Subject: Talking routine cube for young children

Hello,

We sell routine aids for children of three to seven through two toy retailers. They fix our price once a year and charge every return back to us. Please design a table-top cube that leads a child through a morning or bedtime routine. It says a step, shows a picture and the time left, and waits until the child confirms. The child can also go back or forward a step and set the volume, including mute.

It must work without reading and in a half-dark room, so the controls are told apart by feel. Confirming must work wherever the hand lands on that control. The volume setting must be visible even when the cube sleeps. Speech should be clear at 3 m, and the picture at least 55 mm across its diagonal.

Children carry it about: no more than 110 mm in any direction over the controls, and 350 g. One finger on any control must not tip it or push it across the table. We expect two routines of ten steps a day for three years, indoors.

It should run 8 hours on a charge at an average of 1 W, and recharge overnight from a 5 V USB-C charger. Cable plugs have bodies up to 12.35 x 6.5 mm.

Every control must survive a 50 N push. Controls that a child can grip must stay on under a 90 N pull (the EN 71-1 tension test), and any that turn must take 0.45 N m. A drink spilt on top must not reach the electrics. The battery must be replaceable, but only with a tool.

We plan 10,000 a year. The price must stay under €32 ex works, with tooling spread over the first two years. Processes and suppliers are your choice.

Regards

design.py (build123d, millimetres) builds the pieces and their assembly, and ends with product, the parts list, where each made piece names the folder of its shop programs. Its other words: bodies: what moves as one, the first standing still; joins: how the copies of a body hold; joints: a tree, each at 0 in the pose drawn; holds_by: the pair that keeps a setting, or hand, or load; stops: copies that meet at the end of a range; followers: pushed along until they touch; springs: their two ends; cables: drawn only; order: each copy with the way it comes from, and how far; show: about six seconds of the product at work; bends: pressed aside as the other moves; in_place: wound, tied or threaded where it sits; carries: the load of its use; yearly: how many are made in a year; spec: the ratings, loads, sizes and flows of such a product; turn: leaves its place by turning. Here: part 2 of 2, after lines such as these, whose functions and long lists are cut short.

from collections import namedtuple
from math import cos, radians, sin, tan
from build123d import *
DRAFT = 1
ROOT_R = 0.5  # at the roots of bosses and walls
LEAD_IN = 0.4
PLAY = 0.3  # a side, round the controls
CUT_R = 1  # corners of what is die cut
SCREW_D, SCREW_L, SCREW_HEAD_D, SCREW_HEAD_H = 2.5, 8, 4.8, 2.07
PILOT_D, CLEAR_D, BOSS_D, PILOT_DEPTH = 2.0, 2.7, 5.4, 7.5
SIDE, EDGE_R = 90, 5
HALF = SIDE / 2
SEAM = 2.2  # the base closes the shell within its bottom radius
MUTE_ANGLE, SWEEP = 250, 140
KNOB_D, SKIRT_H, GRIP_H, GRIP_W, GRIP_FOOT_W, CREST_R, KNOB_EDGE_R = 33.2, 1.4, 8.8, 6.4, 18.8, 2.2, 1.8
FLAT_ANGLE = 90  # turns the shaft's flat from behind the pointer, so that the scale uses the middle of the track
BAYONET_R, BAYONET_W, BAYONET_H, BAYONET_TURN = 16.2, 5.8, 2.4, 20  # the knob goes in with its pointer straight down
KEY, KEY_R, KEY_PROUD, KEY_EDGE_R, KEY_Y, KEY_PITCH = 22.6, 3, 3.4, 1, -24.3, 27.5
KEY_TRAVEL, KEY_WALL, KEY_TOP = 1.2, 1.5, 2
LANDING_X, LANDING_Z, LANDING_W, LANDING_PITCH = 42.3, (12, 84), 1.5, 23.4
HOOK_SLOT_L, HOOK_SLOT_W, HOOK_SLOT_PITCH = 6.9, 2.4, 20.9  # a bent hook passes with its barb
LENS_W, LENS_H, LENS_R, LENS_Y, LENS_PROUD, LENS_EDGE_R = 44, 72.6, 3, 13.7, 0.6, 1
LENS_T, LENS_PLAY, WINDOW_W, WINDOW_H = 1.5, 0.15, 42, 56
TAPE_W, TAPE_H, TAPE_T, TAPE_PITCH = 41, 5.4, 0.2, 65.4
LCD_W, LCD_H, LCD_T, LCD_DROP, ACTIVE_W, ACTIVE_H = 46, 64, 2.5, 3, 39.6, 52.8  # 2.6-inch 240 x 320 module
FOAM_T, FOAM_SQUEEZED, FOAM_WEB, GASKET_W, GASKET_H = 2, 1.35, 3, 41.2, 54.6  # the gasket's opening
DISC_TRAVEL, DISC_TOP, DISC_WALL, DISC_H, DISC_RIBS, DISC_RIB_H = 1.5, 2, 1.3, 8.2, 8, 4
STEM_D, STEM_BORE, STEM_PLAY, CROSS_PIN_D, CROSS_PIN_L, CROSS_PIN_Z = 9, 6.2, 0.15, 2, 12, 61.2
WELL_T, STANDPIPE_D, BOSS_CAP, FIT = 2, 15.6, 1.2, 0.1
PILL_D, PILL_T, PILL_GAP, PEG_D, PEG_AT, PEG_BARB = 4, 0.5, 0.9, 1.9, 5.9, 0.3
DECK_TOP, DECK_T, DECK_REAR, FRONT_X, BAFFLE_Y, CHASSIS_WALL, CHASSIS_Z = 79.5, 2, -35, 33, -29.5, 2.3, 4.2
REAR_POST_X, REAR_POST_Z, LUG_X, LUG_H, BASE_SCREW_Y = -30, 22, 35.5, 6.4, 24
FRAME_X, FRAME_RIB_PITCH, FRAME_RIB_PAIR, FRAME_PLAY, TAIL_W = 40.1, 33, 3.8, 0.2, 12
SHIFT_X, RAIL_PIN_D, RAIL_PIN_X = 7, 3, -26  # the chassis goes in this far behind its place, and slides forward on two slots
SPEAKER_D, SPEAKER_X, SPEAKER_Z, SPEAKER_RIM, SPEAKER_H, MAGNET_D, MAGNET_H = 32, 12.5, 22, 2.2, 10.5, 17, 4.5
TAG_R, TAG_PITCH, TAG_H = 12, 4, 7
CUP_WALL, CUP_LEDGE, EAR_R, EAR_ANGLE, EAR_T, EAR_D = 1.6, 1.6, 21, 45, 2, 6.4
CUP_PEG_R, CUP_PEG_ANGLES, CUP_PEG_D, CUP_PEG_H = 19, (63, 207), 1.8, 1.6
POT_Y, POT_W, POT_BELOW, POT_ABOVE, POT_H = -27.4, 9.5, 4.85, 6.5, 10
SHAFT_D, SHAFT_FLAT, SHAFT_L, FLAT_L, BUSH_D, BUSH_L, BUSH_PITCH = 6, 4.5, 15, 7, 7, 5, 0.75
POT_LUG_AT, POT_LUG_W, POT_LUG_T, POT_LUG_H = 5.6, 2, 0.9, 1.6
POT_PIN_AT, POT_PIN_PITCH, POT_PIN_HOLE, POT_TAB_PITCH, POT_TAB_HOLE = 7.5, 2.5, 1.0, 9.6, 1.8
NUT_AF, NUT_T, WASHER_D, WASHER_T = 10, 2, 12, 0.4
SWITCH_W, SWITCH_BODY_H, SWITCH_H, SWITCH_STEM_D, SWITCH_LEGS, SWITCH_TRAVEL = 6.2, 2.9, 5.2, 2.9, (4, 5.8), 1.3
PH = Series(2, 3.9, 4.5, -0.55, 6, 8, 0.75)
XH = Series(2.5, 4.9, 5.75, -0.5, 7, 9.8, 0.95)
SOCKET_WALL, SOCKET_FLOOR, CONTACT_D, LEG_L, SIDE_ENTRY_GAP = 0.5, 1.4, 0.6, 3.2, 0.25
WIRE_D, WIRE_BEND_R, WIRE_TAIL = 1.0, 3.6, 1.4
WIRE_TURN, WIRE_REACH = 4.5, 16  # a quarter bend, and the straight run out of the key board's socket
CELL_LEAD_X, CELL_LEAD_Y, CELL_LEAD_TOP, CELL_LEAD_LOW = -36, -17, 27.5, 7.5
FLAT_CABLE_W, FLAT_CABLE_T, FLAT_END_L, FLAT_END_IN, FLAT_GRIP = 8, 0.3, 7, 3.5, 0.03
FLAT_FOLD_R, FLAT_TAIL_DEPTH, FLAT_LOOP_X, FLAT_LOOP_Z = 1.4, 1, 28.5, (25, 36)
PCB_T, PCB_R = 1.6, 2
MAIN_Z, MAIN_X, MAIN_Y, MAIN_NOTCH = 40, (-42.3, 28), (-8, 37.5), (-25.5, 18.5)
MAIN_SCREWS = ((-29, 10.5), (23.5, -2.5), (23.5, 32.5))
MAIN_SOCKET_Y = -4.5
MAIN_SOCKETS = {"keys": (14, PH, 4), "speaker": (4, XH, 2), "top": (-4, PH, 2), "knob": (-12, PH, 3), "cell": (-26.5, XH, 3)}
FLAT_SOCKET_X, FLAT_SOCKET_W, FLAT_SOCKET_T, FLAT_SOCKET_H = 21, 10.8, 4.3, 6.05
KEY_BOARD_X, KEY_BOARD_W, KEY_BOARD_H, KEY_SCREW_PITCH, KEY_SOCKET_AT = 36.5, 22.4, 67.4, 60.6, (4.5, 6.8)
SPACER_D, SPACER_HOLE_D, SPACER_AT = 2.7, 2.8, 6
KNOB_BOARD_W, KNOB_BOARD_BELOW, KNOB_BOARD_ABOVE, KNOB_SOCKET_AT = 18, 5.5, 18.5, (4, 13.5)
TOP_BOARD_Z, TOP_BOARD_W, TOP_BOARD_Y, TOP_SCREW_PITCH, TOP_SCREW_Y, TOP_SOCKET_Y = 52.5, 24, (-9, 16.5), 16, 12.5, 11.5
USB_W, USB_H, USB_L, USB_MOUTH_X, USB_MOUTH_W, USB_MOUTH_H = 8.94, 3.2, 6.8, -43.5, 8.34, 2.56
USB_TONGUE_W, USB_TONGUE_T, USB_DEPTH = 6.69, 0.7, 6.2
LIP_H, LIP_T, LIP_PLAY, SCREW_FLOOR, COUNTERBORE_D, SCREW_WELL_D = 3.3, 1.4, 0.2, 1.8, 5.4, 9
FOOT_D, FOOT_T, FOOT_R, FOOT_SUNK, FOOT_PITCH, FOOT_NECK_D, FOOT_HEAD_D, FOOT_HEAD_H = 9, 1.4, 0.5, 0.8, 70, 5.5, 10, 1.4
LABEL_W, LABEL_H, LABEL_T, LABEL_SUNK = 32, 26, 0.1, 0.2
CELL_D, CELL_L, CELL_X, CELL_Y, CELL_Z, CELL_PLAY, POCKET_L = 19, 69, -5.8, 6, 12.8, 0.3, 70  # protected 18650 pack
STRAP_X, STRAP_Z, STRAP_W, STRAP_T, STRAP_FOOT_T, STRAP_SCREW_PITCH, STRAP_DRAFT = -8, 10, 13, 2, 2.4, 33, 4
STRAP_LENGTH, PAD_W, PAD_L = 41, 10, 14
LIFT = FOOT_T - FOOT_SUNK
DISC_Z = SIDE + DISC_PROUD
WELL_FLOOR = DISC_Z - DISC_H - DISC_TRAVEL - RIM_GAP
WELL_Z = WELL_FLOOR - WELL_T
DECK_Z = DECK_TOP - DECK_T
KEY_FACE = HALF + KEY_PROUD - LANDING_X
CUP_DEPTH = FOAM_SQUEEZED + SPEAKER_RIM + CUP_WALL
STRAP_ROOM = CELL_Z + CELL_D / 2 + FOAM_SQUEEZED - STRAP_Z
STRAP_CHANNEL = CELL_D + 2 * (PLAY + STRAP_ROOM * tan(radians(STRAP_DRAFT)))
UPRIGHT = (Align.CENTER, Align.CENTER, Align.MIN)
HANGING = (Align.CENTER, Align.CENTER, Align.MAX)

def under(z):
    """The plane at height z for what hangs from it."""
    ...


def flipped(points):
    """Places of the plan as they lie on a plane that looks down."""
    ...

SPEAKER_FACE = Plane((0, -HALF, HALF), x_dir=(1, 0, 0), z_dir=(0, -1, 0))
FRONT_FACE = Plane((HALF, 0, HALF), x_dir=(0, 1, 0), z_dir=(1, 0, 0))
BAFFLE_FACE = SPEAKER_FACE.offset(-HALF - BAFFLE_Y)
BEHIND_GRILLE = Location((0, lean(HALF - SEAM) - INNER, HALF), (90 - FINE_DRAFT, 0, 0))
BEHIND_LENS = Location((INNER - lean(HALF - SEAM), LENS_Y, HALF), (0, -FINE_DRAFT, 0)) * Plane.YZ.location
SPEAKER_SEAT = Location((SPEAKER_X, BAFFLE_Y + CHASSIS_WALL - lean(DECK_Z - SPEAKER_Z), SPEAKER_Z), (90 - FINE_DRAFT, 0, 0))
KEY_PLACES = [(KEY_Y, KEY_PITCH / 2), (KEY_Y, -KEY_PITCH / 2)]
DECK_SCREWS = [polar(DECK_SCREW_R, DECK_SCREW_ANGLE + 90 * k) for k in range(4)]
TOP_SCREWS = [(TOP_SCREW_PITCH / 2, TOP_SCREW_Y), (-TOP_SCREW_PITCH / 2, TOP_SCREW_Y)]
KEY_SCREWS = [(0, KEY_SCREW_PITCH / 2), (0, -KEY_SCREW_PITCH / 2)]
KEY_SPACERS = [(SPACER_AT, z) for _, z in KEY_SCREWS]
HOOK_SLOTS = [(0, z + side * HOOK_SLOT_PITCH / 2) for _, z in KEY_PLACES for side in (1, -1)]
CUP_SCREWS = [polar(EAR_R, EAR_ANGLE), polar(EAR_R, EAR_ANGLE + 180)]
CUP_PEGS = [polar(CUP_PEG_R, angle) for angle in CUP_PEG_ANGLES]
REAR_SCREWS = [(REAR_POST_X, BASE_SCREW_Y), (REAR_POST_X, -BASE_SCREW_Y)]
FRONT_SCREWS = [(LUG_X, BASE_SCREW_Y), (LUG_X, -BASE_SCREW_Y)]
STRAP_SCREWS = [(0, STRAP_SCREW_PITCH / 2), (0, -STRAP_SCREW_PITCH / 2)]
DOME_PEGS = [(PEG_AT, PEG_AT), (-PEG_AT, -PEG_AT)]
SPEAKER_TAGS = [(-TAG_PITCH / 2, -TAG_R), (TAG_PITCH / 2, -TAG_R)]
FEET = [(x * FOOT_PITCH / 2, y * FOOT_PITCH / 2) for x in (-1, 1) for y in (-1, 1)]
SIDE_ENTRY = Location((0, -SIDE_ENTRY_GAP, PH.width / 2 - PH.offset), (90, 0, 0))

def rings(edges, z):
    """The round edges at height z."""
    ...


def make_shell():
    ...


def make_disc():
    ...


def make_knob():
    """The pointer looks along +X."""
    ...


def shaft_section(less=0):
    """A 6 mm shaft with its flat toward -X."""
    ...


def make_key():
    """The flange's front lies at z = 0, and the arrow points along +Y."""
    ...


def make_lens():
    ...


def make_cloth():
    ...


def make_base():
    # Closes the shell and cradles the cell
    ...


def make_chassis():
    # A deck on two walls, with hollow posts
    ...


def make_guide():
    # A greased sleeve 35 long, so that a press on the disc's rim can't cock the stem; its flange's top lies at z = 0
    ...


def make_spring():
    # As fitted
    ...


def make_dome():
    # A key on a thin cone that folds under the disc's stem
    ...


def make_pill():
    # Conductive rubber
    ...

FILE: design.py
def make_cup():
    # Clamps the speaker by its rim. Its back is open: the wired speaker's plug passes, and the whole cube is the rear chamber. The mouth lies at z = 0
    seat, step = SPEAKER_D / 2 + 2 * FIT, FOAM_SQUEEZED + SPEAKER_RIM
    with BuildPart() as cup:
        with BuildSketch(under(0)):
            Circle(seat + CUP_WALL - FIT)
        extrude(amount=CUP_DEPTH, taper=DRAFT)
        with BuildSketch():
            for angle in (EAR_ANGLE, EAR_ANGLE + 180):
                with PolarLocations(EAR_R / 2, 1, angle):
                    SlotCenterToCenter(EAR_R, EAR_D)
            for angle in CUP_PEG_ANGLES:
                with PolarLocations(CUP_PEG_R / 2, 1, angle):
                    SlotCenterToCenter(CUP_PEG_R, 2 * CUP_PEG_D)
        extrude(amount=-EAR_T)
        with BuildSketch():
            with Locations(CUP_PEGS):
                Circle(CUP_PEG_D / 2)
        extrude(amount=CUP_PEG_H, taper=3 * DRAFT)
        for radius, depth in ((seat, step), (seat - CUP_LEDGE, CUP_DEPTH)):
            with BuildSketch(under(0)):
                Circle(radius)
            extrude(amount=depth, taper=DRAFT, mode=Mode.SUBTRACT)
        fillet(rings(cup.edges(), -CUP_DEPTH), ROOT_R)
        with Locations(CUP_SCREWS):
            Hole(CLEAR_D / 2, EAR_T)
    return cup.part


def strap_body():
    with BuildPart() as body:
        with BuildSketch():
            Rectangle(STRAP_W, STRAP_CHANNEL + 2 * STRAP_T)
        extrude(amount=STRAP_ROOM + STRAP_T, taper=STRAP_DRAFT)
        fillet(body.edges().filter_by(Axis.X).group_by(Axis.Z)[-1], STRAP_T)
        with BuildSketch():
            RectangleRounded(STRAP_W, STRAP_LENGTH, 3)
        extrude(amount=STRAP_FOOT_T, taper=STRAP_DRAFT)
        with Locations([(x, y, STRAP_FOOT_T) for x, y in STRAP_SCREWS]):
            Hole(CLEAR_D / 2, STRAP_FOOT_T)
    return body.part


def make_strap():
    # Holds the cell down in its cradle
    with BuildPart() as strap:
        add(strap_body())
        with BuildSketch():
            Rectangle(2 * STRAP_W, STRAP_CHANNEL)
        extrude(amount=STRAP_ROOM, taper=STRAP_DRAFT, mode=Mode.SUBTRACT)
    return strap.part


def make_foot():
    # Moulded onto the base and through it: it bonds to the ABS, and its head lies inside like a rivet's
    neck = SEAM - FOOT_SUNK
    with BuildPart() as foot:
        Cylinder(FOOT_D / 2, FOOT_T, align=HANGING)
        fillet(foot.edges().sort_by(Axis.Z)[0], FOOT_R)
        Cylinder(FOOT_NECK_D / 2, neck, align=UPRIGHT)
        with Locations((0, 0, neck)):
            Cone(FOOT_HEAD_D / 2, FOOT_HEAD_D / 2 - PLAY, FOOT_HEAD_H, align=UPRIGHT)
    return foot.part


def flat(width, height, thickness):
    with BuildPart() as piece:
        with BuildSketch():
            RectangleRounded(width, height, CUT_R)
        extrude(amount=thickness)
    return piece.part


def make_lens_tape():
    return flat(TAPE_W, TAPE_H, TAPE_T)


def make_label():
    return flat(LABEL_W, LABEL_H, LABEL_T)


def make_cell_pad():
    return flat(PAD_W, PAD_L, FOAM_T)


def make_speaker_gasket():
    # Before it is squeezed
    with BuildPart() as gasket:
        with BuildSketch():
            Circle(SPEAKER_D / 2)
            Circle(SPEAKER_D / 2 - FOAM_WEB, mode=Mode.SUBTRACT)
        extrude(amount=FOAM_T)
    return gasket.part


def make_display_gasket():
    # Before it is squeezed
    with BuildPart() as gasket:
        with BuildSketch():
            RectangleRounded(GASKET_W + 2 * FOAM_WEB, GASKET_H + 2 * FOAM_WEB, CUT_R)
            RectangleRounded(GASKET_W, GASKET_H, CUT_R, mode=Mode.SUBTRACT)
        extrude(amount=FOAM_T)
    return gasket.part


# The main board hangs upside down, and the other boards have their sockets on the back


def contacts(series, ways):
    return [((k - (ways - 1) / 2) * series.pitch, 0) for k in range(ways)]


def make_main_board():
    (x0, x1), (y0, y1), (notch_x, notch_y) = MAIN_X, MAIN_Y, MAIN_NOTCH
    with BuildPart() as board:
        with BuildSketch() as outline:
            Polygon(*flipped([(x0, y0), (x0, notch_y), (notch_x, notch_y), (notch_x, y1), (x1, y1), (x1, y0)]), align=None)
            fillet(outline.vertices(), PCB_R)
            with Locations(flipped(MAIN_SCREWS)):
                Circle(CLEAR_D / 2, mode=Mode.SUBTRACT)
            for x, series, ways in MAIN_SOCKETS.values():
                with Locations((x, -MAIN_SOCKET_Y)):
                    with Locations(contacts(series, ways)):
                        Circle(series.hole / 2, mode=Mode.SUBTRACT)
        extrude(amount=PCB_T, dir=(0, 0, 1))
    return board.part


def make_key_board():
    with BuildPart() as board:
        with BuildSketch():
            RectangleRounded(KEY_BOARD_W, KEY_BOARD_H, PCB_R)
            with Locations(KEY_SCREWS):
                Circle(CLEAR_D / 2, mode=Mode.SUBTRACT)
            with Locations(KEY_SPACERS):
                Circle(SPACER_HOLE_D / 2, mode=Mode.SUBTRACT)
            with Locations(HOOK_SLOTS):
                SlotOverall(HOOK_SLOT_L, HOOK_SLOT_W, mode=Mode.SUBTRACT)
            with Locations(KEY_SOCKET_AT):
                with Locations(contacts(PH, 4)):
                    Circle(PH.hole / 2, mode=Mode.SUBTRACT)
        extrude(amount=PCB_T)
    return board.part


def make_knob_board():
    with BuildPart() as board:
        with BuildSketch():
            with Locations((0, (KNOB_BOARD_ABOVE - KNOB_BOARD_BELOW) / 2)):
                RectangleRounded(KNOB_BOARD_W, KNOB_BOARD_ABOVE + KNOB_BOARD_BELOW, PCB_R)
            with GridLocations(POT_TAB_PITCH, 1, 2, 1):
                Circle(POT_TAB_HOLE / 2, mode=Mode.SUBTRACT)
            with Locations((0, POT_PIN_AT)):
                with GridLocations(POT_PIN_PITCH, 1, 3, 1):
                    Circle(POT_PIN_HOLE / 2, mode=Mode.SUBTRACT)
            with Locations(Location(KNOB_SOCKET_AT, 90)):
                with Locations(contacts(PH, 3)):
                    Circle(PH.hole / 2, mode=Mode.SUBTRACT)
        extrude(amount=PCB_T)
    return board.part


def make_top_board():
    with BuildPart() as board:
        with BuildSketch():
            with Locations((0, sum(TOP_BOARD_Y) / 2)):
                RectangleRounded(TOP_BOARD_W, TOP_BOARD_Y[1] - TOP_BOARD_Y[0], PCB_R)
            with Locations(TOP_SCREWS):
                Circle(CLEAR_D / 2, mode=Mode.SUBTRACT)
            with Locations(DOME_PEGS):
                Circle(PEG_D / 2, mode=Mode.SUBTRACT)
            with Locations((0, TOP_SOCKET_Y)):
                with Locations(contacts(PH, 2)):
                    Circle(PH.hole / 2, mode=Mode.SUBTRACT)
        extrude(amount=PCB_T)
    return board.part


# Bought parts


def make_screw():
    with BuildPart() as screw:
        Cylinder(SCREW_HEAD_D / 2, SCREW_HEAD_H, align=UPRIGHT)
        fillet(screw.edges().sort_by(Axis.Z)[-1], SCREW_HEAD_H / 2)
        Cylinder(SCREW_D / 2, SCREW_L, align=HANGING)
        chamfer(screw.edges().sort_by(Axis.Z)[0], SCREW_D / 3)
        with BuildSketch(under(SCREW_HEAD_H)):
            Rectangle(SCREW_D, SCREW_D / 4)
            Rectangle(SCREW_D / 4, SCREW_D)
        extrude(amount=SCREW_HEAD_H / 2, mode=Mode.SUBTRACT)
    return screw.part


def make_cross_pin():
    with BuildPart() as pin:
        Cylinder(CROSS_PIN_D / 2, CROSS_PIN_L)
        chamfer(pin.edges().filter_by(GeomType.CIRCLE), 2 * FIT)
    return pin.part


def make_display():
    """The glass lies at z = 0, with the origin in the middle of the screen."""
    with BuildPart() as display:
        with Locations((0, -LCD_DROP)):
            Box(LCD_W, LCD_H, LCD_T, align=HANGING)
        Box(ACTIVE_W, ACTIVE_H, FIT, align=HANGING, mode=Mode.SUBTRACT)
    return display.part


def make_speaker():
    """The rim's front lies at z = 0."""
    rim, cone, basket = SPEAKER_D / 2, SPEAKER_D / 2 - FOAM_WEB, SPEAKER_H - MAGNET_H
    with BuildPart() as speaker:
        with BuildSketch(Plane.XZ):
            Polygon((0, -1.5), (MAGNET_D / 4, -3), (cone, -0.5), (cone, 0), (rim, 0), (rim, -SPEAKER_RIM), (cone + 1, -SPEAKER_RIM), (MAGNET_D / 2 + 1, -basket),
                    (MAGNET_D / 2, -basket), (MAGNET_D / 2, -SPEAKER_H), (0, -SPEAKER_H), align=None)
        revolve(axis=Axis.Z)
        with Locations([(x, y, -SPEAKER_RIM) for x, y in SPEAKER_TAGS]):
            Box(2, 1, TAG_H - SPEAKER_RIM, align=HANGING)
    return speaker.part


def make_cell():
    with BuildPart() as cell:
        Cylinder(CELL_D / 2, CELL_L)
        fillet(cell.edges().filter_by(GeomType.CIRCLE), 1)
    return cell.part


def make_pot():
    """The mounting face lies at z = 0, the legs stand toward +Y."""
    with BuildPart() as pot:
        with Locations((0, (POT_ABOVE - POT_BELOW) / 2)):
            Box(POT_W, POT_ABOVE + POT_BELOW, POT_H, align=HANGING)
        Cylinder(BUSH_D / 2, BUSH_L, align=UPRIGHT)
        with Locations((0, POT_LUG_AT)):
            Box(POT_LUG_W, POT_LUG_T, POT_LUG_H, align=UPRIGHT)
        with Locations((0, 0, 2 - POT_H)):
            with GridLocations(POT_TAB_PITCH, 1, 2, 1):
                Box(0.5, POT_TAB_HOLE - 0.2, LEG_L + 2, align=HANGING)
            with Locations((0, POT_PIN_AT)):
                with GridLocations(POT_PIN_PITCH, 1, 3, 1):
                    Box(POT_PIN_HOLE - 0.2, 0.4, LEG_L + 2, align=HANGING)
                    Box(POT_PIN_HOLE - 0.2, POT_PIN_AT - POT_ABOVE, 0.4, align=(Align.CENTER, Align.MAX, Align.MAX))
        with Locations((0, 0, BUSH_L)):
            Hole(SHAFT_D / 2 + 0.03, BUSH_L)
    return pot.part


def make_pot_shaft():
    with BuildPart() as shaft:
        Cylinder(SHAFT_D / 2, SHAFT_L - FLAT_L, align=UPRIGHT)
        with BuildSketch(Plane.XY.offset(SHAFT_L - FLAT_L)):
            add(shaft_section())
        extrude(amount=FLAT_L)
        chamfer(shaft.edges().group_by(Axis.Z)[-1], LEAD_IN)
    return shaft.part


def make_pot_nut():
    with BuildPart() as nut:
        with BuildSketch():
            RegularPolygon(NUT_AF / 2, 6, major_radius=False)
            Circle(BUSH_D / 2, mode=Mode.SUBTRACT)
        extrude(amount=NUT_T)
    return nut.part


def make_pot_washer():
    with BuildPart() as washer:
        Cylinder(WASHER_D / 2, WASHER_T, align=UPRIGHT)
        Hole(BUSH_D / 2 + FIT)
    return washer.part


def make_switch():
    with BuildPart() as switch:
        Box(SWITCH_W, SWITCH_W, SWITCH_BODY_H, align=UPRIGHT)
        with Locations((0, 0, SWITCH_BODY_H)):
            Hole(SWITCH_STEM_D / 2 + 0.05, SWITCH_BODY_H - 0.5)
        with GridLocations(*SWITCH_LEGS, 2, 2):
            Box(0.6, 1, 1, align=UPRIGHT)
    return switch.part


def make_switch_stem():
    with BuildPart() as stem:
        with Locations((0, 0, SWITCH_H)):
            Cylinder(SWITCH_STEM_D / 2, SWITCH_H - 0.5 - SWITCH_TRAVEL, align=HANGING)
    return stem.part


def housing(series, ways, less):
    """Outline of a JST housing with its keying rib."""
    with BuildSketch() as outline:
        with Locations((0, series.offset)):
            Rectangle((ways - 1) * series.pitch + series.ends - 2 * less, series.width - 2 * less)
        with Locations((0, series.offset + series.width / 2)):
            Rectangle((ways - 1) * series.pitch, series.width / 2, align=(Align.CENTER, Align.MAX))
    return outline.sketch


def make_socket(series, ways, leg=LEG_L):
    with BuildPart() as socket:
        extrude(housing(series, ways, 0), series.height)
        extrude(Plane.XY.offset(SOCKET_FLOOR) * housing(series, ways, SOCKET_WALL), series.height, mode=Mode.SUBTRACT)
        with Locations([(x, y, -leg) for x, y in contacts(series, ways)]):
            Cylinder(CONTACT_D / 2, leg + series.height - 1, align=UPRIGHT)
    return socket.part


def make_side_socket(ways):
    with BuildPart() as socket:
        with Locations(SIDE_ENTRY):
            add(make_socket(PH, ways, 0))
        with Locations([(x, y, -LEG_L) for x, y in contacts(PH, ways)]):
            Cylinder(CONTACT_D / 2, LEG_L + SIDE_ENTRY.position.Z, align=UPRIGHT)
    return socket.part


def make_plug(series, ways):
    with BuildPart() as plug:
        extrude(Plane.XY.offset(SOCKET_FLOOR) * housing(series, ways, SOCKET_WALL), series.height - SOCKET_FLOOR)
        extrude(Plane.XY.offset(series.height) * housing(series, ways, 0), series.mated - series.height)
        with Locations(contacts(series, ways)):
            Cylinder(CONTACT_D / 2 - 0.01, series.height, align=UPRIGHT, mode=Mode.SUBTRACT)
    return plug.part


def make_usb_socket():
    """USB Type-C receptacle; the mouth lies at x = 0 and looks to -X."""
    mouth = Plane.YZ.shift_origin((0, 0, USB_H / 2))
    with BuildPart() as socket:
        with BuildSketch(mouth):
            RectangleRounded(USB_W, USB_H, USB_H / 2 - FIT)
        extrude(amount=USB_L)
        with BuildSketch(mouth):
            SlotOverall(USB_MOUTH_W, USB_MOUTH_H)
        extrude(amount=USB_DEPTH, mode=Mode.SUBTRACT)
        with BuildSketch(mouth.offset(USB_DEPTH)):
            Rectangle(USB_TONGUE_W, USB_TONGUE_T)
        extrude(amount=1.75 - USB_DEPTH)
    return socket.part


def make_flat_socket():
    """For a flat cable of 15 ways at 0.5, which goes in square to the board."""
    with BuildPart() as socket:
        Box(FLAT_SOCKET_T, FLAT_SOCKET_W, FLAT_SOCKET_H, align=UPRIGHT)
        with Locations((0, 0, FLAT_SOCKET_H)):
            Box(FLAT_CABLE_T - FLAT_GRIP, FLAT_CABLE_W, FLAT_END_IN, align=HANGING, mode=Mode.SUBTRACT)
    return socket.part


def make_flat_end():
    with BuildPart() as end:
        Box(FLAT_CABLE_T, FLAT_CABLE_W, FLAT_END_L, align=UPRIGHT)
    return end.part


# Places in the product, which stands on its feet
BODY = Pos(0, 0, LIFT)
TURNED = Rot(180, 0, 0)
KNOB_PLACE = BODY * SPEAKER_FACE.location * Rot(0, 0, MUTE_ANGLE)
POT_PLACE = BODY * SPEAKER_FACE.offset(-HALF - POT_Y).location
KNOB_BOARD_PLACE = POT_PLACE * Pos(0, 0, -POT_H - PCB_T)
KEY_BOARD_PLACE = BODY * FRONT_FACE.offset(KEY_BOARD_X - HALF).location * Pos(KEY_Y, 0)
TOP_BOARD_PLACE = BODY * Pos(0, 0, TOP_BOARD_Z - PCB_T)
MAIN_BOARD_PLACE = BODY * Pos(0, 0, MAIN_Z + PCB_T) * TURNED
CUP_PLACE = BODY * SPEAKER_SEAT
SPEAKER_PLACE = CUP_PLACE * Pos(0, 0, -FOAM_SQUEEZED)
DISPLAY_PLACE = BODY * BEHIND_LENS * Pos(0, 0, -FOAM_SQUEEZED)
LENS_PLACE = BODY * FRONT_FACE.offset(LENS_PROUD - LENS_T).location * Pos(LENS_Y, 0)
STRAP_PLACE = BODY * Pos(STRAP_X, CELL_Y, STRAP_Z)
UP_KEY, DOWN_KEY = (BODY * FRONT_FACE.offset(LANDING_X - HALF).location * Pos(y, z) for y, z in KEY_PLACES)
SWITCH_PLACES = [KEY_BOARD_PLACE * Pos(0, z, PCB_T) for _, z in KEY_PLACES]
AT_MAIN = {name: MAIN_BOARD_PLACE * Pos(x, -MAIN_SOCKET_Y, PCB_T) for name, (x, _, _) in MAIN_SOCKETS.items()}
AT_KEY_BOARD = KEY_BOARD_PLACE * Pos(*KEY_SOCKET_AT) * TURNED
AT_KNOB_BOARD = KNOB_BOARD_PLACE * Pos(*KNOB_SOCKET_AT) * TURNED * Rot(0, 0, -90)
AT_TOP_BOARD = TOP_BOARD_PLACE * Pos(0, TOP_SOCKET_Y) * TURNED * Rot(0, 0, 180)
AT_FLAT_SOCKET = MAIN_BOARD_PLACE * Pos(FLAT_SOCKET_X, -LENS_Y, PCB_T)
FLAT_END_PLACE = AT_FLAT_SOCKET * Pos(0, 0, FLAT_SOCKET_H - FLAT_END_IN)
KNOB_PLUG, TOP_PLUG = AT_KNOB_BOARD * SIDE_ENTRY, AT_TOP_BOARD * SIDE_ENTRY

if __name__ == "__main__":
    key, tape, foot, switch, stem = make_key(), make_lens_tape(), make_foot(), make_switch(), make_switch_stem()
    screw, socket_4, plug_2, plug_3, plug_4 = make_screw(), make_socket(PH, 4), make_plug(PH, 2), make_plug(PH, 3), make_plug(PH, 4)
    assembly = Compound(children=[
        BODY * make_shell(),  # Shell-1
        BODY * BEHIND_GRILLE * make_cloth(),  # Grille cloth-1
        LENS_PLACE * make_lens(),  # Lens-1
        *[LENS_PLACE * Pos(0, side * TAPE_PITCH / 2, -TAPE_T) * tape for side in (1, -1)],  # Lens tape
        BODY * Pos(0, 0, DISC_Z) * make_disc(),  # Disc-1
        BODY * Pos(0, 0, CROSS_PIN_Z) * Rot(0, 90, 0) * make_cross_pin(),  # Disc pin-1
        BODY * Pos(0, 0, WELL_Z) * make_guide(),  # Disc guide-1
        BODY * Pos(0, 0, WELL_FLOOR) * make_spring(),  # Disc spring-1
        KNOB_PLACE * make_knob(),  # Knob-1
        UP_KEY * key,  # Key-1
        DOWN_KEY * Rot(0, 0, 180) * key,  # Key-2
        BODY * make_chassis(),  # Chassis-1
        CUP_PLACE * Pos(0, 0, -FOAM_T) * make_speaker_gasket(),  # Speaker gasket-1
        SPEAKER_PLACE * make_speaker(),  # Speaker-1
        CUP_PLACE * make_cup(),  # Speaker cup-1
        *[DISPLAY_PLACE * Pos(side * FRAME_RIB_PITCH / 2, -LCD_DROP, -LCD_T - TAPE_T) * Rot(0, 0, 90) * tape for side in (1, -1)],  # Lens tape
        DISPLAY_PLACE * make_display(),  # Display-1
        DISPLAY_PLACE * make_display_gasket(),  # Display gasket-1
        KNOB_BOARD_PLACE * make_knob_board(),  # Knob board-1
        POT_PLACE * make_pot(),  # Potentiometer-1
        POT_PLACE * Rot(0, 0, MUTE_ANGLE + FLAT_ANGLE) * make_pot_shaft(),  # Potentiometer shaft-1
        BODY * BAFFLE_FACE.location * make_pot_washer(),  # Potentiometer washer-1
        BODY * BAFFLE_FACE.offset(WASHER_T).location * make_pot_nut(),  # Potentiometer nut-1
        KEY_BOARD_PLACE * make_key_board(),  # Key board-1
        *[place * switch for place in SWITCH_PLACES],  # Switch
        *[place * stem for place in SWITCH_PLACES],  # Switch stem
        TOP_BOARD_PLACE * make_top_board(),  # Top board-1
        TOP_BOARD_PLACE * Pos(0, 0, PCB_T) * make_dome(),  # Switch dome-1
        TOP_BOARD_PLACE * Pos(0, 0, PCB_T + PILL_GAP) * make_pill(),  # Carbon pill-1
        MAIN_BOARD_PLACE * make_main_board(),  # Main board-1
        MAIN_BOARD_PLACE * Pos(USB_MOUTH_X, 0, PCB_T) * make_usb_socket(),  # USB socket-1
        AT_FLAT_SOCKET * make_flat_socket(),  # Flat cable socket-1
        FLAT_END_PLACE * make_flat_end(),  # Flat cable end-1
        *[place * socket_4 for place in (AT_MAIN["keys"], AT_KEY_BOARD)],  # Four-way socket
        *[place * plug_4 for place in (AT_MAIN["keys"], AT_KEY_BOARD)],  # Four-way plug
        AT_MAIN["knob"] * make_socket(PH, 3),  # Three-way socket-1
        AT_KNOB_BOARD * make_side_socket(3),  # Three-way side socket-1
        *[place * plug_3 for place in (AT_MAIN["knob"], KNOB_PLUG)],  # Three-way plug
        AT_MAIN["top"] * make_socket(PH, 2),  # Two-way socket-1
        AT_TOP_BOARD * make_side_socket(2),  # Two-way side socket-1
        *[place * plug_2 for place in (AT_MAIN["top"], TOP_PLUG)],  # Two-way plug
        AT_MAIN["speaker"] * make_socket(XH, 2),  # Speaker socket-1
        AT_MAIN["speaker"] * make_plug(XH, 2),  # Speaker plug-1
        AT_MAIN["cell"] * make_socket(XH, 3),  # Cell socket-1
        AT_MAIN["cell"] * make_plug(XH, 3),  # Cell plug-1
        BODY * make_base(),  # Base-1
        BODY * Pos(0, 0, LABEL_SUNK - LABEL_T) * make_label(),  # Label-1
        *[BODY * Pos(x, y, FOOT_SUNK) * foot for x, y in FEET],  # Foot
        BODY * Pos(CELL_X, CELL_Y, CELL_Z) * Rot(0, 90, 0) * make_cell(),  # Cell pack-1
        STRAP_PLACE * Pos(0, 0, STRAP_ROOM - FOAM_T) * make_cell_pad(),  # Cell pad-1
        STRAP_PLACE * make_strap(),  # Cell strap-1
        *[CUP_PLACE * Pos(x, y, -EAR_T) * TURNED * screw for x, y in CUP_SCREWS],  # Screw
        *[TOP_BOARD_PLACE * Pos(x, y) * TURNED * screw for x, y in TOP_SCREWS],  # Screw
        *[KEY_BOARD_PLACE * Pos(x, y, PCB_T) * screw for x, y in KEY_SCREWS],  # Screw
        *[BODY * Pos(x, y, MAIN_Z) * TURNED * screw for x, y in MAIN_SCREWS],  # Screw
        *[STRAP_PLACE * Pos(x, y, STRAP_FOOT_T) * screw for x, y in STRAP_SCREWS],  # Screw
        *[BODY * Pos(x, y, CHASSIS_Z - SCREW_FLOOR) * TURNED * screw for x, y in FRONT_SCREWS],  # Screw

        *[BODY * Pos(x, y, REAR_POST_Z - SCREW_FLOOR) * TURNED * screw for x, y in REAR_SCREWS],  # Screw
        *[BODY * Pos(x, y, DECK_Z) * TURNED * screw for x, y in DECK_SCREWS],  # Screw
    ])


def copies(piece, first, last):
    return [f"{piece}-{k}" for k in range(first, last + 1)]


def spot(place, x=0, y=0, z=0):
    return list((place * Pos(x, y, z)).position)


def connector(name, grams):
    return {"bought": name, "material": "PA6", "finish": "white plastic", "grams": grams}


def lead(colours, route):
    """Wires side by side along a route of (point, direction, step from wire to wire)."""
    return [{"d": WIRE_D, "finish": f"{colour} plastic",
             "through": [["housing", list(Vector(point) + Vector(step) * (k - (len(colours) - 1) / 2)), list(Vector(way).normalized())] for point, way, step in route]}
            for k, colour in enumerate(colours)]


def up_into(name):
    """Straight into one of the main board's plugs."""
    series = MAIN_SOCKETS[name][1]
    return [(spot(AT_MAIN[name], z=series.mated + tail), UP, (series.pitch, 0, 0)) for tail in (WIRE_TAIL, 0)]


def into_main(name):
    """Down past the main board's edge and up into one of its plugs."""
    place, turn = AT_MAIN[name], PH.mated + WIRE_TAIL
    return [(spot(place, y=2 * WIRE_BEND_R), DOWN, ACROSS), (spot(place, y=2 * WIRE_BEND_R, z=turn), DOWN, ACROSS),
            (spot(place, y=WIRE_BEND_R, z=turn + WIRE_BEND_R), RIGHT, ACROSS), *up_into(name)]


WHITE, ORANGE = "#eceeee plastic", "#f47a26 plastic"
POT = "potentiometer 9 mm, 10 k linear, 300 degrees, greased, shaft 6 x 15 with its flat toward the legs at mid-travel, bush M7 x 0.75"
# The cube tips at 2 N on the upper key, so the switches are well lighter than that.
SWITCH = "tactile switch C&K KSC401J, 6.2 x 6.2 x 5.2, 1.2 N, makes at 0.5 mm, soft rubber stem that yields to 1.3 mm, 32 V 50 mA, with its own return spring"
UP, DOWN, FRONT, REAR, LEFT, RIGHT = [0, 0, 1], [0, 0, -1], [1, 0, 0], [-1, 0, 0], [0, -1, 0], [0, 1, 0]
ACROSS, CELL_ACROSS = [PH.pitch, 0, 0], [XH.pitch, 0, 0]
ON_MAIN_BOARD = ["USB socket-1", "Flat cable socket-1", "Four-way socket-1", "Three-way socket-1", "Two-way socket-1", "Speaker socket-1", "Cell socket-1"]
LCD_FOOT = -LCD_DROP - LCD_H / 2

product = {
    "name": "Cube routine companion",
    "yearly": 10000,
    "pieces": {
        "Shell": {"folder": "shell", "material": "ABS", "finish": WHITE},
        "Base": {"folder": "base", "material": "ABS", "finish": WHITE},
        "Disc": {"folder": "disc", "material": "ABS", "finish": "#14a06e plastic"},
        "Knob": {"folder": "knob", "material": "ABS", "finish": ORANGE},
        "Key": {"folder": "key", "material": "ABS", "finish": ORANGE},
        "Lens": {"folder": "lens", "material": "PC", "finish": "#5a6e76 plastic"},  # smoked, and clear only to the lit display
        "Grille cloth": {"folder": "grille_cloth", "material": "felt", "finish": "#f47a26 felt"},  # acoustic fleece on an airtight adhesive film that is open only over the duct
        "Chassis": {"folder": "chassis", "material": "ABS", "finish": "light grey plastic"},
        "Disc guide": {"folder": "disc_guide", "material": "acetal (POM)", "finish": "white plastic"},
        "Disc spring": {"folder": "disc_spring", "material": "stainless steel 304", "finish": "stainless steel"},
        "Switch dome": {"folder": "switch_dome", "material": "silicone", "finish": "light grey rubber"},
        "Speaker cup": {"folder": "speaker_cup", "material": "ABS", "finish": "light grey plastic"},
        "Cell strap": {"folder": "cell_strap", "material": "ABS", "finish": "light grey plastic"},
        "Foot": {"folder": "foot", "material": "TPE", "finish": "light grey rubber"},
        "Speaker gasket": {"folder": "speaker_gasket", "material": "foam", "finish": "black foam"},
        "Display gasket": {"folder": "display_gasket", "material": "foam", "finish": "black foam"},
        "Cell pad": {"folder": "cell_pad", "material": "foam", "finish": "black foam"},
        "Lens tape": {"folder": "lens_tape", "material": "PET", "finish": "black plastic"},
        "Label": {"folder": "label", "material": "PET", "finish": "light grey plastic"},
        "Main board": {"folder": "main_board", "material": "FR4", "finish": "green plastic"},
        "Key board": {"folder": "key_board", "material": "FR4", "finish": "green plastic"},
        "Knob board": {"folder": "knob_board", "material": "FR4", "finish": "green plastic"},
        "Top board": {"folder": "top_board", "material": "FR4", "finish": "green plastic"},
        "Display": {"bought": "2.6-inch colour LCD 240 x 320, ILI9341, 3.3 V 0.25 W, with its 15-way flat cable", "material": "glass", "finish": "black plastic", "grams": 16},
        "Speaker": {"bought": "loudspeaker 32 mm, 4 ohm 2 W, ready wired", "material": "steel", "finish": "blackened steel", "grams": 15},
        "Cell pack": {"bought": "lithium-ion 18650 pack 3.7 V 3000 mAh with protection circuit and 10 k thermistor", "finish": "#1f6fd0 plastic", "grams": 49},
        "Potentiometer": {"bought": POT, "material": "zinc", "finish": "zinc steel", "grams": 4,
                          "threads": [{"male": True, "d": BUSH_D, "pitch": BUSH_PITCH, "from": [0, 0, 0], "to": [0, 0, BUSH_L]}]},
        "Potentiometer shaft": {"bought": POT, "material": "aluminium", "finish": "aluminium", "grams": 1},
        "Potentiometer nut": {"bought": "panel nut M7 x 0.75", "material": "steel", "finish": "zinc steel", "grams": 0.7,
                              "threads": [{"male": False, "d": BUSH_D, "pitch": BUSH_PITCH, "from": [0, 0, 0], "to": [0, 0, NUT_T]}]},
        "Potentiometer washer": {"bought": "panel washer 7.2 x 12 x 0.4", "material": "steel", "finish": "zinc steel", "grams": 0.2},
        "Switch": {"bought": SWITCH, "material": "PA6", "finish": "black plastic", "grams": 0.25},
        "Switch stem": {"bought": SWITCH, "material": "PA6", "finish": "black plastic", "grams": 0.05},
        "Carbon pill": {"bought": "conductive carbon contact pill 4 x 0.5", "material": "silicone", "finish": "black rubber", "grams": 0.01},
        "USB socket": {"bought": "USB-C socket GCT USB4125, 5 V 3 A", "material": "stainless steel 304", "finish": "stainless steel", "grams": 0.7},
        "Flat cable socket": {"bought": "upright flat cable socket Molex 502231-1500", "material": "PA6", "finish": "#d9cdb0 plastic", "grams": 0.3},
        "Flat cable end": {"bought": "stiffened plug end of the flat cable, 15 ways at 0.5", "material": "PET", "finish": "#c8842a plastic", "grams": 0.03},
        "Four-way socket": connector("socket JST B4B-PH-K, 2 A", 0.25),
        "Four-way plug": connector("keyed plug JST PHR-4 with crimp contacts, 2 A", 0.25),
        "Three-way socket": connector("socket JST B3B-PH-K, 2 A", 0.2),
        "Three-way side socket": connector("socket JST S3B-PH-K, 2 A", 0.2),
        "Three-way plug": connector("keyed plug JST PHR-3 with crimp contacts, 2 A", 0.2),
        "Two-way socket": connector("socket JST B2B-PH-K, 2 A", 0.15),
        "Two-way side socket": connector("socket JST S2B-PH-K, 2 A", 0.15),
        "Two-way plug": connector("keyed plug JST PHR-2 with crimp contacts, 2 A", 0.15),
        "Speaker socket": connector("socket JST B2B-XH-A, 3 A", 0.25),
        "Speaker plug": connector("keyed plug JST XHP-2 with crimp contacts, 3 A", 0.25),
        "Cell socket": connector("socket JST B3B-XH-A, 3 A", 0.35),
        "Cell plug": connector("keyed plug JST XHP-3 with crimp contacts, 3 A", 0.35),
        "Disc pin": {"bought": f"grooved pin ISO 8740 {CROSS_PIN_D} x {CROSS_PIN_L}", "material": "stainless steel 303", "finish": "stainless steel", "grams": 0.3},
        "Screw": {"bought": f"TAPPING {SCREW_D}x{SCREW_L}"},
    },
    "bodies": {
        "housing": ["Shell-1"],
        "knob": ["Knob-1", "Potentiometer shaft-1"],
        "up key": ["Key-1"],
        "down key": ["Key-2"],
        "up stem": ["Switch stem-1"],
        "down stem": ["Switch stem-2"],
        "disc": ["Disc-1", "Disc pin-1"],
    },
    "joins": [
        ["Grille cloth-1", "Shell-1", "glue"],
        *[[strip, other, "glue"] for strip in copies("Lens tape", 1, 2) for other in ("Shell-1", "Lens-1")],
        *[[strip, other, "glue"] for strip in copies("Lens tape", 3, 4) for other in ("Chassis-1", "Display-1")],  # the same strips hold the display
        ["Label-1", "Base-1", "glue"],
        ["Display gasket-1", "Display-1", "glue"],
        ["Cell pad-1", "Cell strap-1", "glue"],
        ["Speaker gasket-1", "Speaker-1", "glue"],
        *[[pad, "Base-1", "overmould"] for pad in copies("Foot", 1, 4)],
        ["Switch dome-1", "Top board-1", "snap"],
        ["Switch dome-1", "Carbon pill-1", "overmould"],
        ["Knob-1", "Potentiometer shaft-1", "press"],  # on the four fins of two sprung jaws; the flat carries the torque
        ["Disc guide-1", "Shell-1", "press"],  # the disc's spring draws its flange up against the well
        ["Disc pin-1", "Disc-1", "press"],
        *[[cap, "Key board-1", "snap"] for cap in copies("Key", 1, 2)],
        ["Chassis-1", "Shell-1", "snap"],
        *[[part, "Key board-1", "solder"] for part in ("Switch-1", "Switch-2", "Four-way socket-2")],
        *[[part, "Knob board-1", "solder"] for part in ("Potentiometer-1", "Three-way side socket-1")],
        ["Two-way side socket-1", "Top board-1", "solder"],
        *[[part, "Main board-1", "solder"] for part in ON_MAIN_BOARD],
        # The plugs hold by their contacts and a friction lock, the flat cable by its socket's lever, and all come out by hand
        *[[f"{kind} plug-1", f"{kind} socket-1", "press"] for kind in ("Four-way", "Three-way", "Two-way", "Speaker", "Cell")],
        *[[f"{kind} plug-2", f"{kind} side socket-1", "press"] for kind in ("Three-way", "Two-way")],
        ["Four-way plug-2", "Four-way socket-2", "press"],
        ["Flat cable end-1", "Flat cable socket-1", "press"],
    ],
    "joints": [
        {"name": "volume", "type": "hinge", "on": "housing", "moves": "knob", "at": spot(KNOB_PLACE), "axis": RIGHT, "range": [0, SWEEP],
         "holds_by": ["Potentiometer shaft-1", "Potentiometer-1"]},
        {"name": "up", "type": "slide", "on": "housing", "moves": "up key", "at": spot(UP_KEY), "axis": REAR, "range": [0, KEY_TRAVEL]},
        {"name": "down", "type": "slide", "on": "housing", "moves": "down key", "at": spot(DOWN_KEY), "axis": REAR, "range": [0, KEY_TRAVEL]},
        {"name": "up switch", "type": "slide", "on": "housing", "moves": "up stem", "at": spot(SWITCH_PLACES[0]), "axis": REAR, "range": [0, SWITCH_TRAVEL]},
        {"name": "down switch", "type": "slide", "on": "housing", "moves": "down stem", "at": spot(SWITCH_PLACES[1]), "axis": REAR, "range": [0, SWITCH_TRAVEL]},
        {"name": "done", "type": "slide", "on": "housing", "moves": "disc", "at": spot(BODY, z=DISC_Z), "axis": DOWN, "range": [0, DISC_TRAVEL]},
    ],
    "followers": [
        {"joint": "up switch", "between": ["Switch stem-1", "Key-1"], "toward": -1},
        {"joint": "down switch", "between": ["Switch stem-2", "Key-2"], "toward": -1},
    ],
    "stops": [
        {"joint": "volume", "at": 0, "between": ["Knob-1", "Base-1"]},
        {"joint": "volume", "at": SWEEP, "between": ["Knob-1", "Base-1"]},
        {"joint": "up", "at": 0, "between": ["Key-1", "Shell-1"]},
        {"joint": "up", "at": KEY_TRAVEL, "between": ["Key-1", "Key board-1"]},
        {"joint": "down", "at": 0, "between": ["Key-2", "Shell-1"]},
        {"joint": "down", "at": KEY_TRAVEL, "between": ["Key-2", "Key board-1"]},
        {"joint": "done", "at": 0, "between": ["Disc pin-1", "Disc guide-1"]},
        {"joint": "done", "at": DISC_TRAVEL, "between": ["Disc-1", "Shell-1"]},
    ],
    "springs": [{"copy": "Disc spring-1", "from": ["housing", spot(BODY, z=WELL_FLOOR)], "to": ["disc", spot(BODY, z=DISC_Z - DISC_TOP)]}],
    "bends": [["Switch dome-1", "Disc-1"]],
    # Rails
    #   +5V: from the USB-C socket, 1.5 A behind a resettable fuse; charges the cell at 0.6 A and feeds VSYS through a diode.
    #   VBAT: the protected pack behind a resettable fuse, 3.0 to 4.2 V, 1.6 A peak; feeds VSYS through a MOSFET while no charger is plugged in.
    #   VSYS: 3.0 to 4.7 V, 1.7 A peak; amplifier and regulator.
    #   +3V3: from the regulator, 0.5 A peak; radio module, clock, display and backlight, pull-ups. The charger switches it on, the radio
    #     module holds it on, and lets it go for shipping or when the cell is low: then the pack gives about 0.01 mA.
    #   BACKUP: a soldered 3 V 5.5 mAh cell, trickle charged from +3V3; keeps the clock for three months.
    # Loads and inputs
    #   Speaker: class-D amplifier, two wires. Display: SPI and a backlight switch, flat cable.
    #   Potentiometer: fed through a MOSFET only while it is read, analogue input, three wires. Keys: two inputs, four wires.
    #   Disc: wake input, two wires. The clock's alarm is a second wake input.
    #   Cell: plus, minus and the thermistor for the charger. There is no motor, so no brake and no stop button.
    "cables": [
        *lead(("yellow", "black", "black", "green"), [
            (spot(AT_KEY_BOARD, z=PH.mated), REAR, (0, PH.pitch, 0)), (spot(AT_KEY_BOARD, z=WIRE_REACH), REAR, (0, PH.pitch, 0)),
            (spot(AT_MAIN["keys"], y=2 * WIRE_BEND_R + WIRE_BEND_R / 2, z=-2 * WIRE_TURN), (0, 1, -1), ACROSS), *into_main("keys")]),
        *lead(("red", "white", "black"), [
            (spot(KNOB_PLUG, z=PH.mated), REAR, (0, 0, -PH.pitch)), (spot(KNOB_PLUG, -WIRE_TURN - PH.pitch, 0, PH.mated + WIRE_TURN + PH.pitch), DOWN, ACROSS), *into_main("knob")]),
        *lead(("blue", "black"), [
            (spot(TOP_PLUG, z=PH.mated), LEFT, ACROSS), (spot(AT_MAIN["top"], y=WIRE_BEND_R - 1, z=-2 * WIRE_BEND_R - 1), LEFT, ACROSS), *into_main("top")]),
        *lead(("black", "red"), [
            (spot(SPEAKER_PLACE, 0, -TAG_R, -TAG_H), RIGHT, (TAG_PITCH, 0, 0)), (spot(SPEAKER_PLACE, 0, -TAG_R, -SPEAKER_H), RIGHT, (TAG_PITCH, 0, 0)),
            (spot(SPEAKER_PLACE, 0, WIRE_TURN - TAG_R, -SPEAKER_H - WIRE_TURN), UP, (TAG_PITCH, 0, 0)), *up_into("speaker")]),
        # The cell's lead has a loop, so that the base comes off far enough to unplug it
        *lead(("black", "yellow", "red"), [
            (spot(BODY, CELL_LEAD_X, CELL_Y, CELL_Z + CELL_D / 2), UP, CELL_ACROSS),
            (spot(BODY, CELL_LEAD_X, CELL_Y - WIRE_TURN, CELL_LEAD_TOP), LEFT, CELL_ACROSS),
            (spot(BODY, CELL_LEAD_X, CELL_LEAD_Y + 2 * WIRE_BEND_R, CELL_LEAD_TOP), LEFT, CELL_ACROSS),
            (spot(BODY, CELL_LEAD_X + 1, CELL_LEAD_Y, CELL_LEAD_TOP - 2 * WIRE_BEND_R), DOWN, CELL_ACROSS),
            (spot(BODY, CELL_LEAD_X + 3, CELL_LEAD_Y, CELL_LEAD_LOW + WIRE_TURN), DOWN, CELL_ACROSS),
            (spot(BODY, CELL_LEAD_X + 5, CELL_LEAD_Y + WIRE_TURN, CELL_LEAD_LOW), RIGHT, CELL_ACROSS),
            (spot(BODY, CELL_LEAD_X + 7, CELL_LEAD_Y + 2 * WIRE_TURN, CELL_LEAD_LOW + WIRE_TURN), UP, CELL_ACROSS), *up_into("cell")]),
        {"d": FLAT_CABLE_T, "finish": "#c8842a plastic", "through": [
            ["housing", spot(DISPLAY_PLACE, 0, LCD_FOOT, -FLAT_TAIL_DEPTH), DOWN],
            ["housing", spot(DISPLAY_PLACE, 0, LCD_FOOT - FLAT_FOLD_R, -FLAT_TAIL_DEPTH - FLAT_FOLD_R), REAR],
            ["housing", spot(DISPLAY_PLACE, 0, LCD_FOOT, -FLAT_TAIL_DEPTH - 2 * FLAT_FOLD_R), UP],
            ["housing", spot(BODY, FLAT_LOOP_X + 2 * WIRE_BEND_R, LENS_Y, FLAT_LOOP_Z[1] - WIRE_BEND_R), UP],
            ["housing", spot(BODY, FLAT_LOOP_X + WIRE_BEND_R, LENS_Y, FLAT_LOOP_Z[1]), REAR],
            ["housing", spot(BODY, FLAT_LOOP_X, LENS_Y, FLAT_LOOP_Z[1] - WIRE_BEND_R), DOWN],
            ["housing", spot(BODY, FLAT_LOOP_X, LENS_Y, FLAT_LOOP_Z[0] + WIRE_BEND_R), DOWN],
            ["housing", spot(BODY, (FLAT_LOOP_X + FLAT_SOCKET_X) / 2, LENS_Y, FLAT_LOOP_Z[0]), REAR],
            ["housing", spot(BODY, FLAT_SOCKET_X, LENS_Y, FLAT_LOOP_Z[0] + WIRE_BEND_R), UP], ["housing", spot(FLAT_END_PLACE, z=FLAT_END_L), UP]]},
    ],
    "order": [
        {"put": ["Shell-1"]},
        {"put": ["Grille cloth-1"], "path": [[0, 5, 0], [0, 0, -SIDE]]},
        {"put": ["Disc guide-1"], "from": DOWN, "travel": 100},
        {"put": ["Disc spring-1"], "from": UP, "travel": 20},
        {"put": ["Disc-1"], "from": UP, "travel": 45},
        {"put": ["Disc pin-1"], "from": FRONT, "travel": 60},  # through the display's window, with the disc held down
        {"group": "speaker", "steps": [
            {"put": ["Speaker cup-1"]},
            {"put": ["Speaker-1"], "from": LEFT, "travel": 20},
            {"put": ["Speaker gasket-1"], "from": LEFT, "travel": 10}]},
        {"group": "knob board", "steps": [
            {"put": ["Knob board-1"]},
            {"put": ["Potentiometer-1", "Potentiometer shaft-1"], "from": LEFT, "travel": 10},
            {"put": ["Three-way side socket-1"], "from": RIGHT, "travel": 10},
            {"put": ["Three-way plug-2"], "from": REAR, "travel": 15}]},
        {"group": "key board", "steps": [
            {"put": ["Key board-1"]},
            {"put": ["Switch-1", "Switch stem-1"], "from": FRONT, "travel": 10},
            {"put": ["Switch-2", "Switch stem-2"], "from": FRONT, "travel": 10},
            {"put": ["Four-way socket-2"], "from": REAR, "travel": 10},
            {"put": ["Four-way plug-2"], "from": REAR, "travel": 10},
            {"put": copies("Key", 1, 2), "from": FRONT, "travel": 15}]},
        {"group": "dome", "steps": [
            {"put": ["Switch dome-1"]},
            {"put": ["Carbon pill-1"], "from": DOWN, "travel": 10}]},  # it lies in the mould when the dome is pressed
        {"group": "top board", "steps": [
            {"put": ["Top board-1"]},
            {"put": ["Two-way side socket-1"], "from": DOWN, "travel": 10},
            {"put": ["Two-way plug-2"], "from": LEFT, "travel": 20},
            {"put": ["@dome"], "from": UP, "travel": 10}]},
        {"group": "chassis", "steps": [
            {"put": ["Chassis-1"]},
            {"put": ["@knob board"], "path": [[0, 16, 0], [0, 0, -65]]},
            {"put": ["Potentiometer washer-1"], "from": LEFT, "travel": 20},
            {"put": ["Potentiometer nut-1"], "from": LEFT, "travel": 20},
            {"put": ["@speaker"], "path": [[0, 6, 0], [0, 0, -50]]},
            {"put": copies("Screw", 1, 2), "from": RIGHT, "travel": 80},
            {"put": ["@top board"], "from": DOWN, "travel": 60},
            {"put": copies("Screw", 3, 4), "from": DOWN, "travel": 60},
            {"put": ["@key board"], "from": FRONT, "travel": 20},
            {"put": copies("Screw", 5, 6), "from": FRONT, "travel": 20},
            {"put": copies("Lens tape", 3, 4), "from": FRONT, "travel": 10},
            {"put": ["Display-1"], "from": FRONT, "travel": 15},
            {"put": ["Display gasket-1"], "from": FRONT, "travel": 10}]},
        # From here the shell stands on its head: the chassis lies on its bosses, slides forward until it clicks, and all screws go in from the open side
        {"put": ["@chassis"], "path": [[-SHIFT_X, 0, 0], [0, 0, -SIDE]]},
        {"put": copies("Screw", 16, 19), "from": DOWN, "travel": 90},
        {"put": ["Knob-1"], "turn": {"at": spot(KNOB_PLACE), "axis": RIGHT, "angle": -BAYONET_TURN}, "from": LEFT, "travel": 20},
        {"group": "main board", "steps": [
            {"put": ["Main board-1"]},
            {"put": ON_MAIN_BOARD, "from": DOWN, "travel": 10}]},
        {"put": ["@main board"], "path": [[1.5, 0, 0], [0, 0, -50]]},
        {"put": copies("Screw", 7, 9), "from": DOWN, "travel": 55},
        {"put": ["Flat cable end-1", "Four-way plug-1", "Three-way plug-1", "Two-way plug-1", "Speaker plug-1"], "from": DOWN, "travel": 45},
        {"put": copies("Lens tape", 1, 2), "from": FRONT, "travel": 10},
        {"put": ["Lens-1"], "from": FRONT, "travel": 10},
        {"group": "strap", "steps": [
            {"put": ["Cell strap-1"]},
            {"put": ["Cell pad-1"], "from": DOWN, "travel": 20}]},
        {"group": "base", "steps": [
            {"put": ["Base-1"]},
            {"put": copies("Foot", 1, 4), "in_place": "poured"},  # moulded on in a second shot
            {"put": ["Label-1"], "from": DOWN, "travel": 10},
            {"put": ["Cell pack-1"], "from": UP, "travel": 25},
            {"put": ["@strap"], "from": UP, "travel": 20},
            {"put": copies("Screw", 10, 11), "from": UP, "travel": 25}]},
        {"put": ["Cell plug-1"], "from": DOWN, "travel": 45},  # on the cell's lead, with the base held close
        {"put": ["@base"], "from": DOWN, "travel": 40},
        {"put": copies("Screw", 12, 15), "from": DOWN, "travel": 35},
    ],
    "show": [
        {"move": {"volume": SWEEP}, "seconds": 1.4},
        {"move": {"volume": SWEEP / 2}, "seconds": 0.8},
        {"light": True, "seconds": 0.4},
        {"move": {"down": KEY_TRAVEL}, "seconds": 0.35},
        {"move": {"down": 0}, "seconds": 0.35},
        {"move": {"up": KEY_TRAVEL}, "seconds": 0.35},
        {"move": {"up": 0}, "seconds": 0.35},
        {"move": {"done": DISC_TRAVEL}, "seconds": 0.5},
        {"move": {"done": 0}, "seconds": 0.5},
        {"move": {"volume": 0}, "seconds": 1},
    ],
    "carries": [{"on": ["Disc-1"], "newtons": 50}],
    "spec": {"grams": 305, "volts": 3.7, "watts": 1, "run_hours": 8, "loads": [
        {"on": "Disc-1", "newtons": 50, "way": DOWN, "at": spot(BODY, z=DISC_Z)},
        {"on": "Key-1", "newtons": 50, "way": REAR, "at": spot(UP_KEY, z=KEY_FACE)},
        {"on": "Knob-1", "newtons": 50, "way": RIGHT, "at": spot(KNOB_PLACE, z=GRIP_H)},
        {"on": "Knob-1", "newtons": 90, "way": LEFT, "at": spot(KNOB_PLACE, z=GRIP_H)},  # the tension test of EN 71-1
        {"on": "Disc-1", "newtons": 90, "way": UP, "at": spot(BODY, z=DISC_Z)},
        {"joint": "volume", "newton_metres": 0.45}]},
}
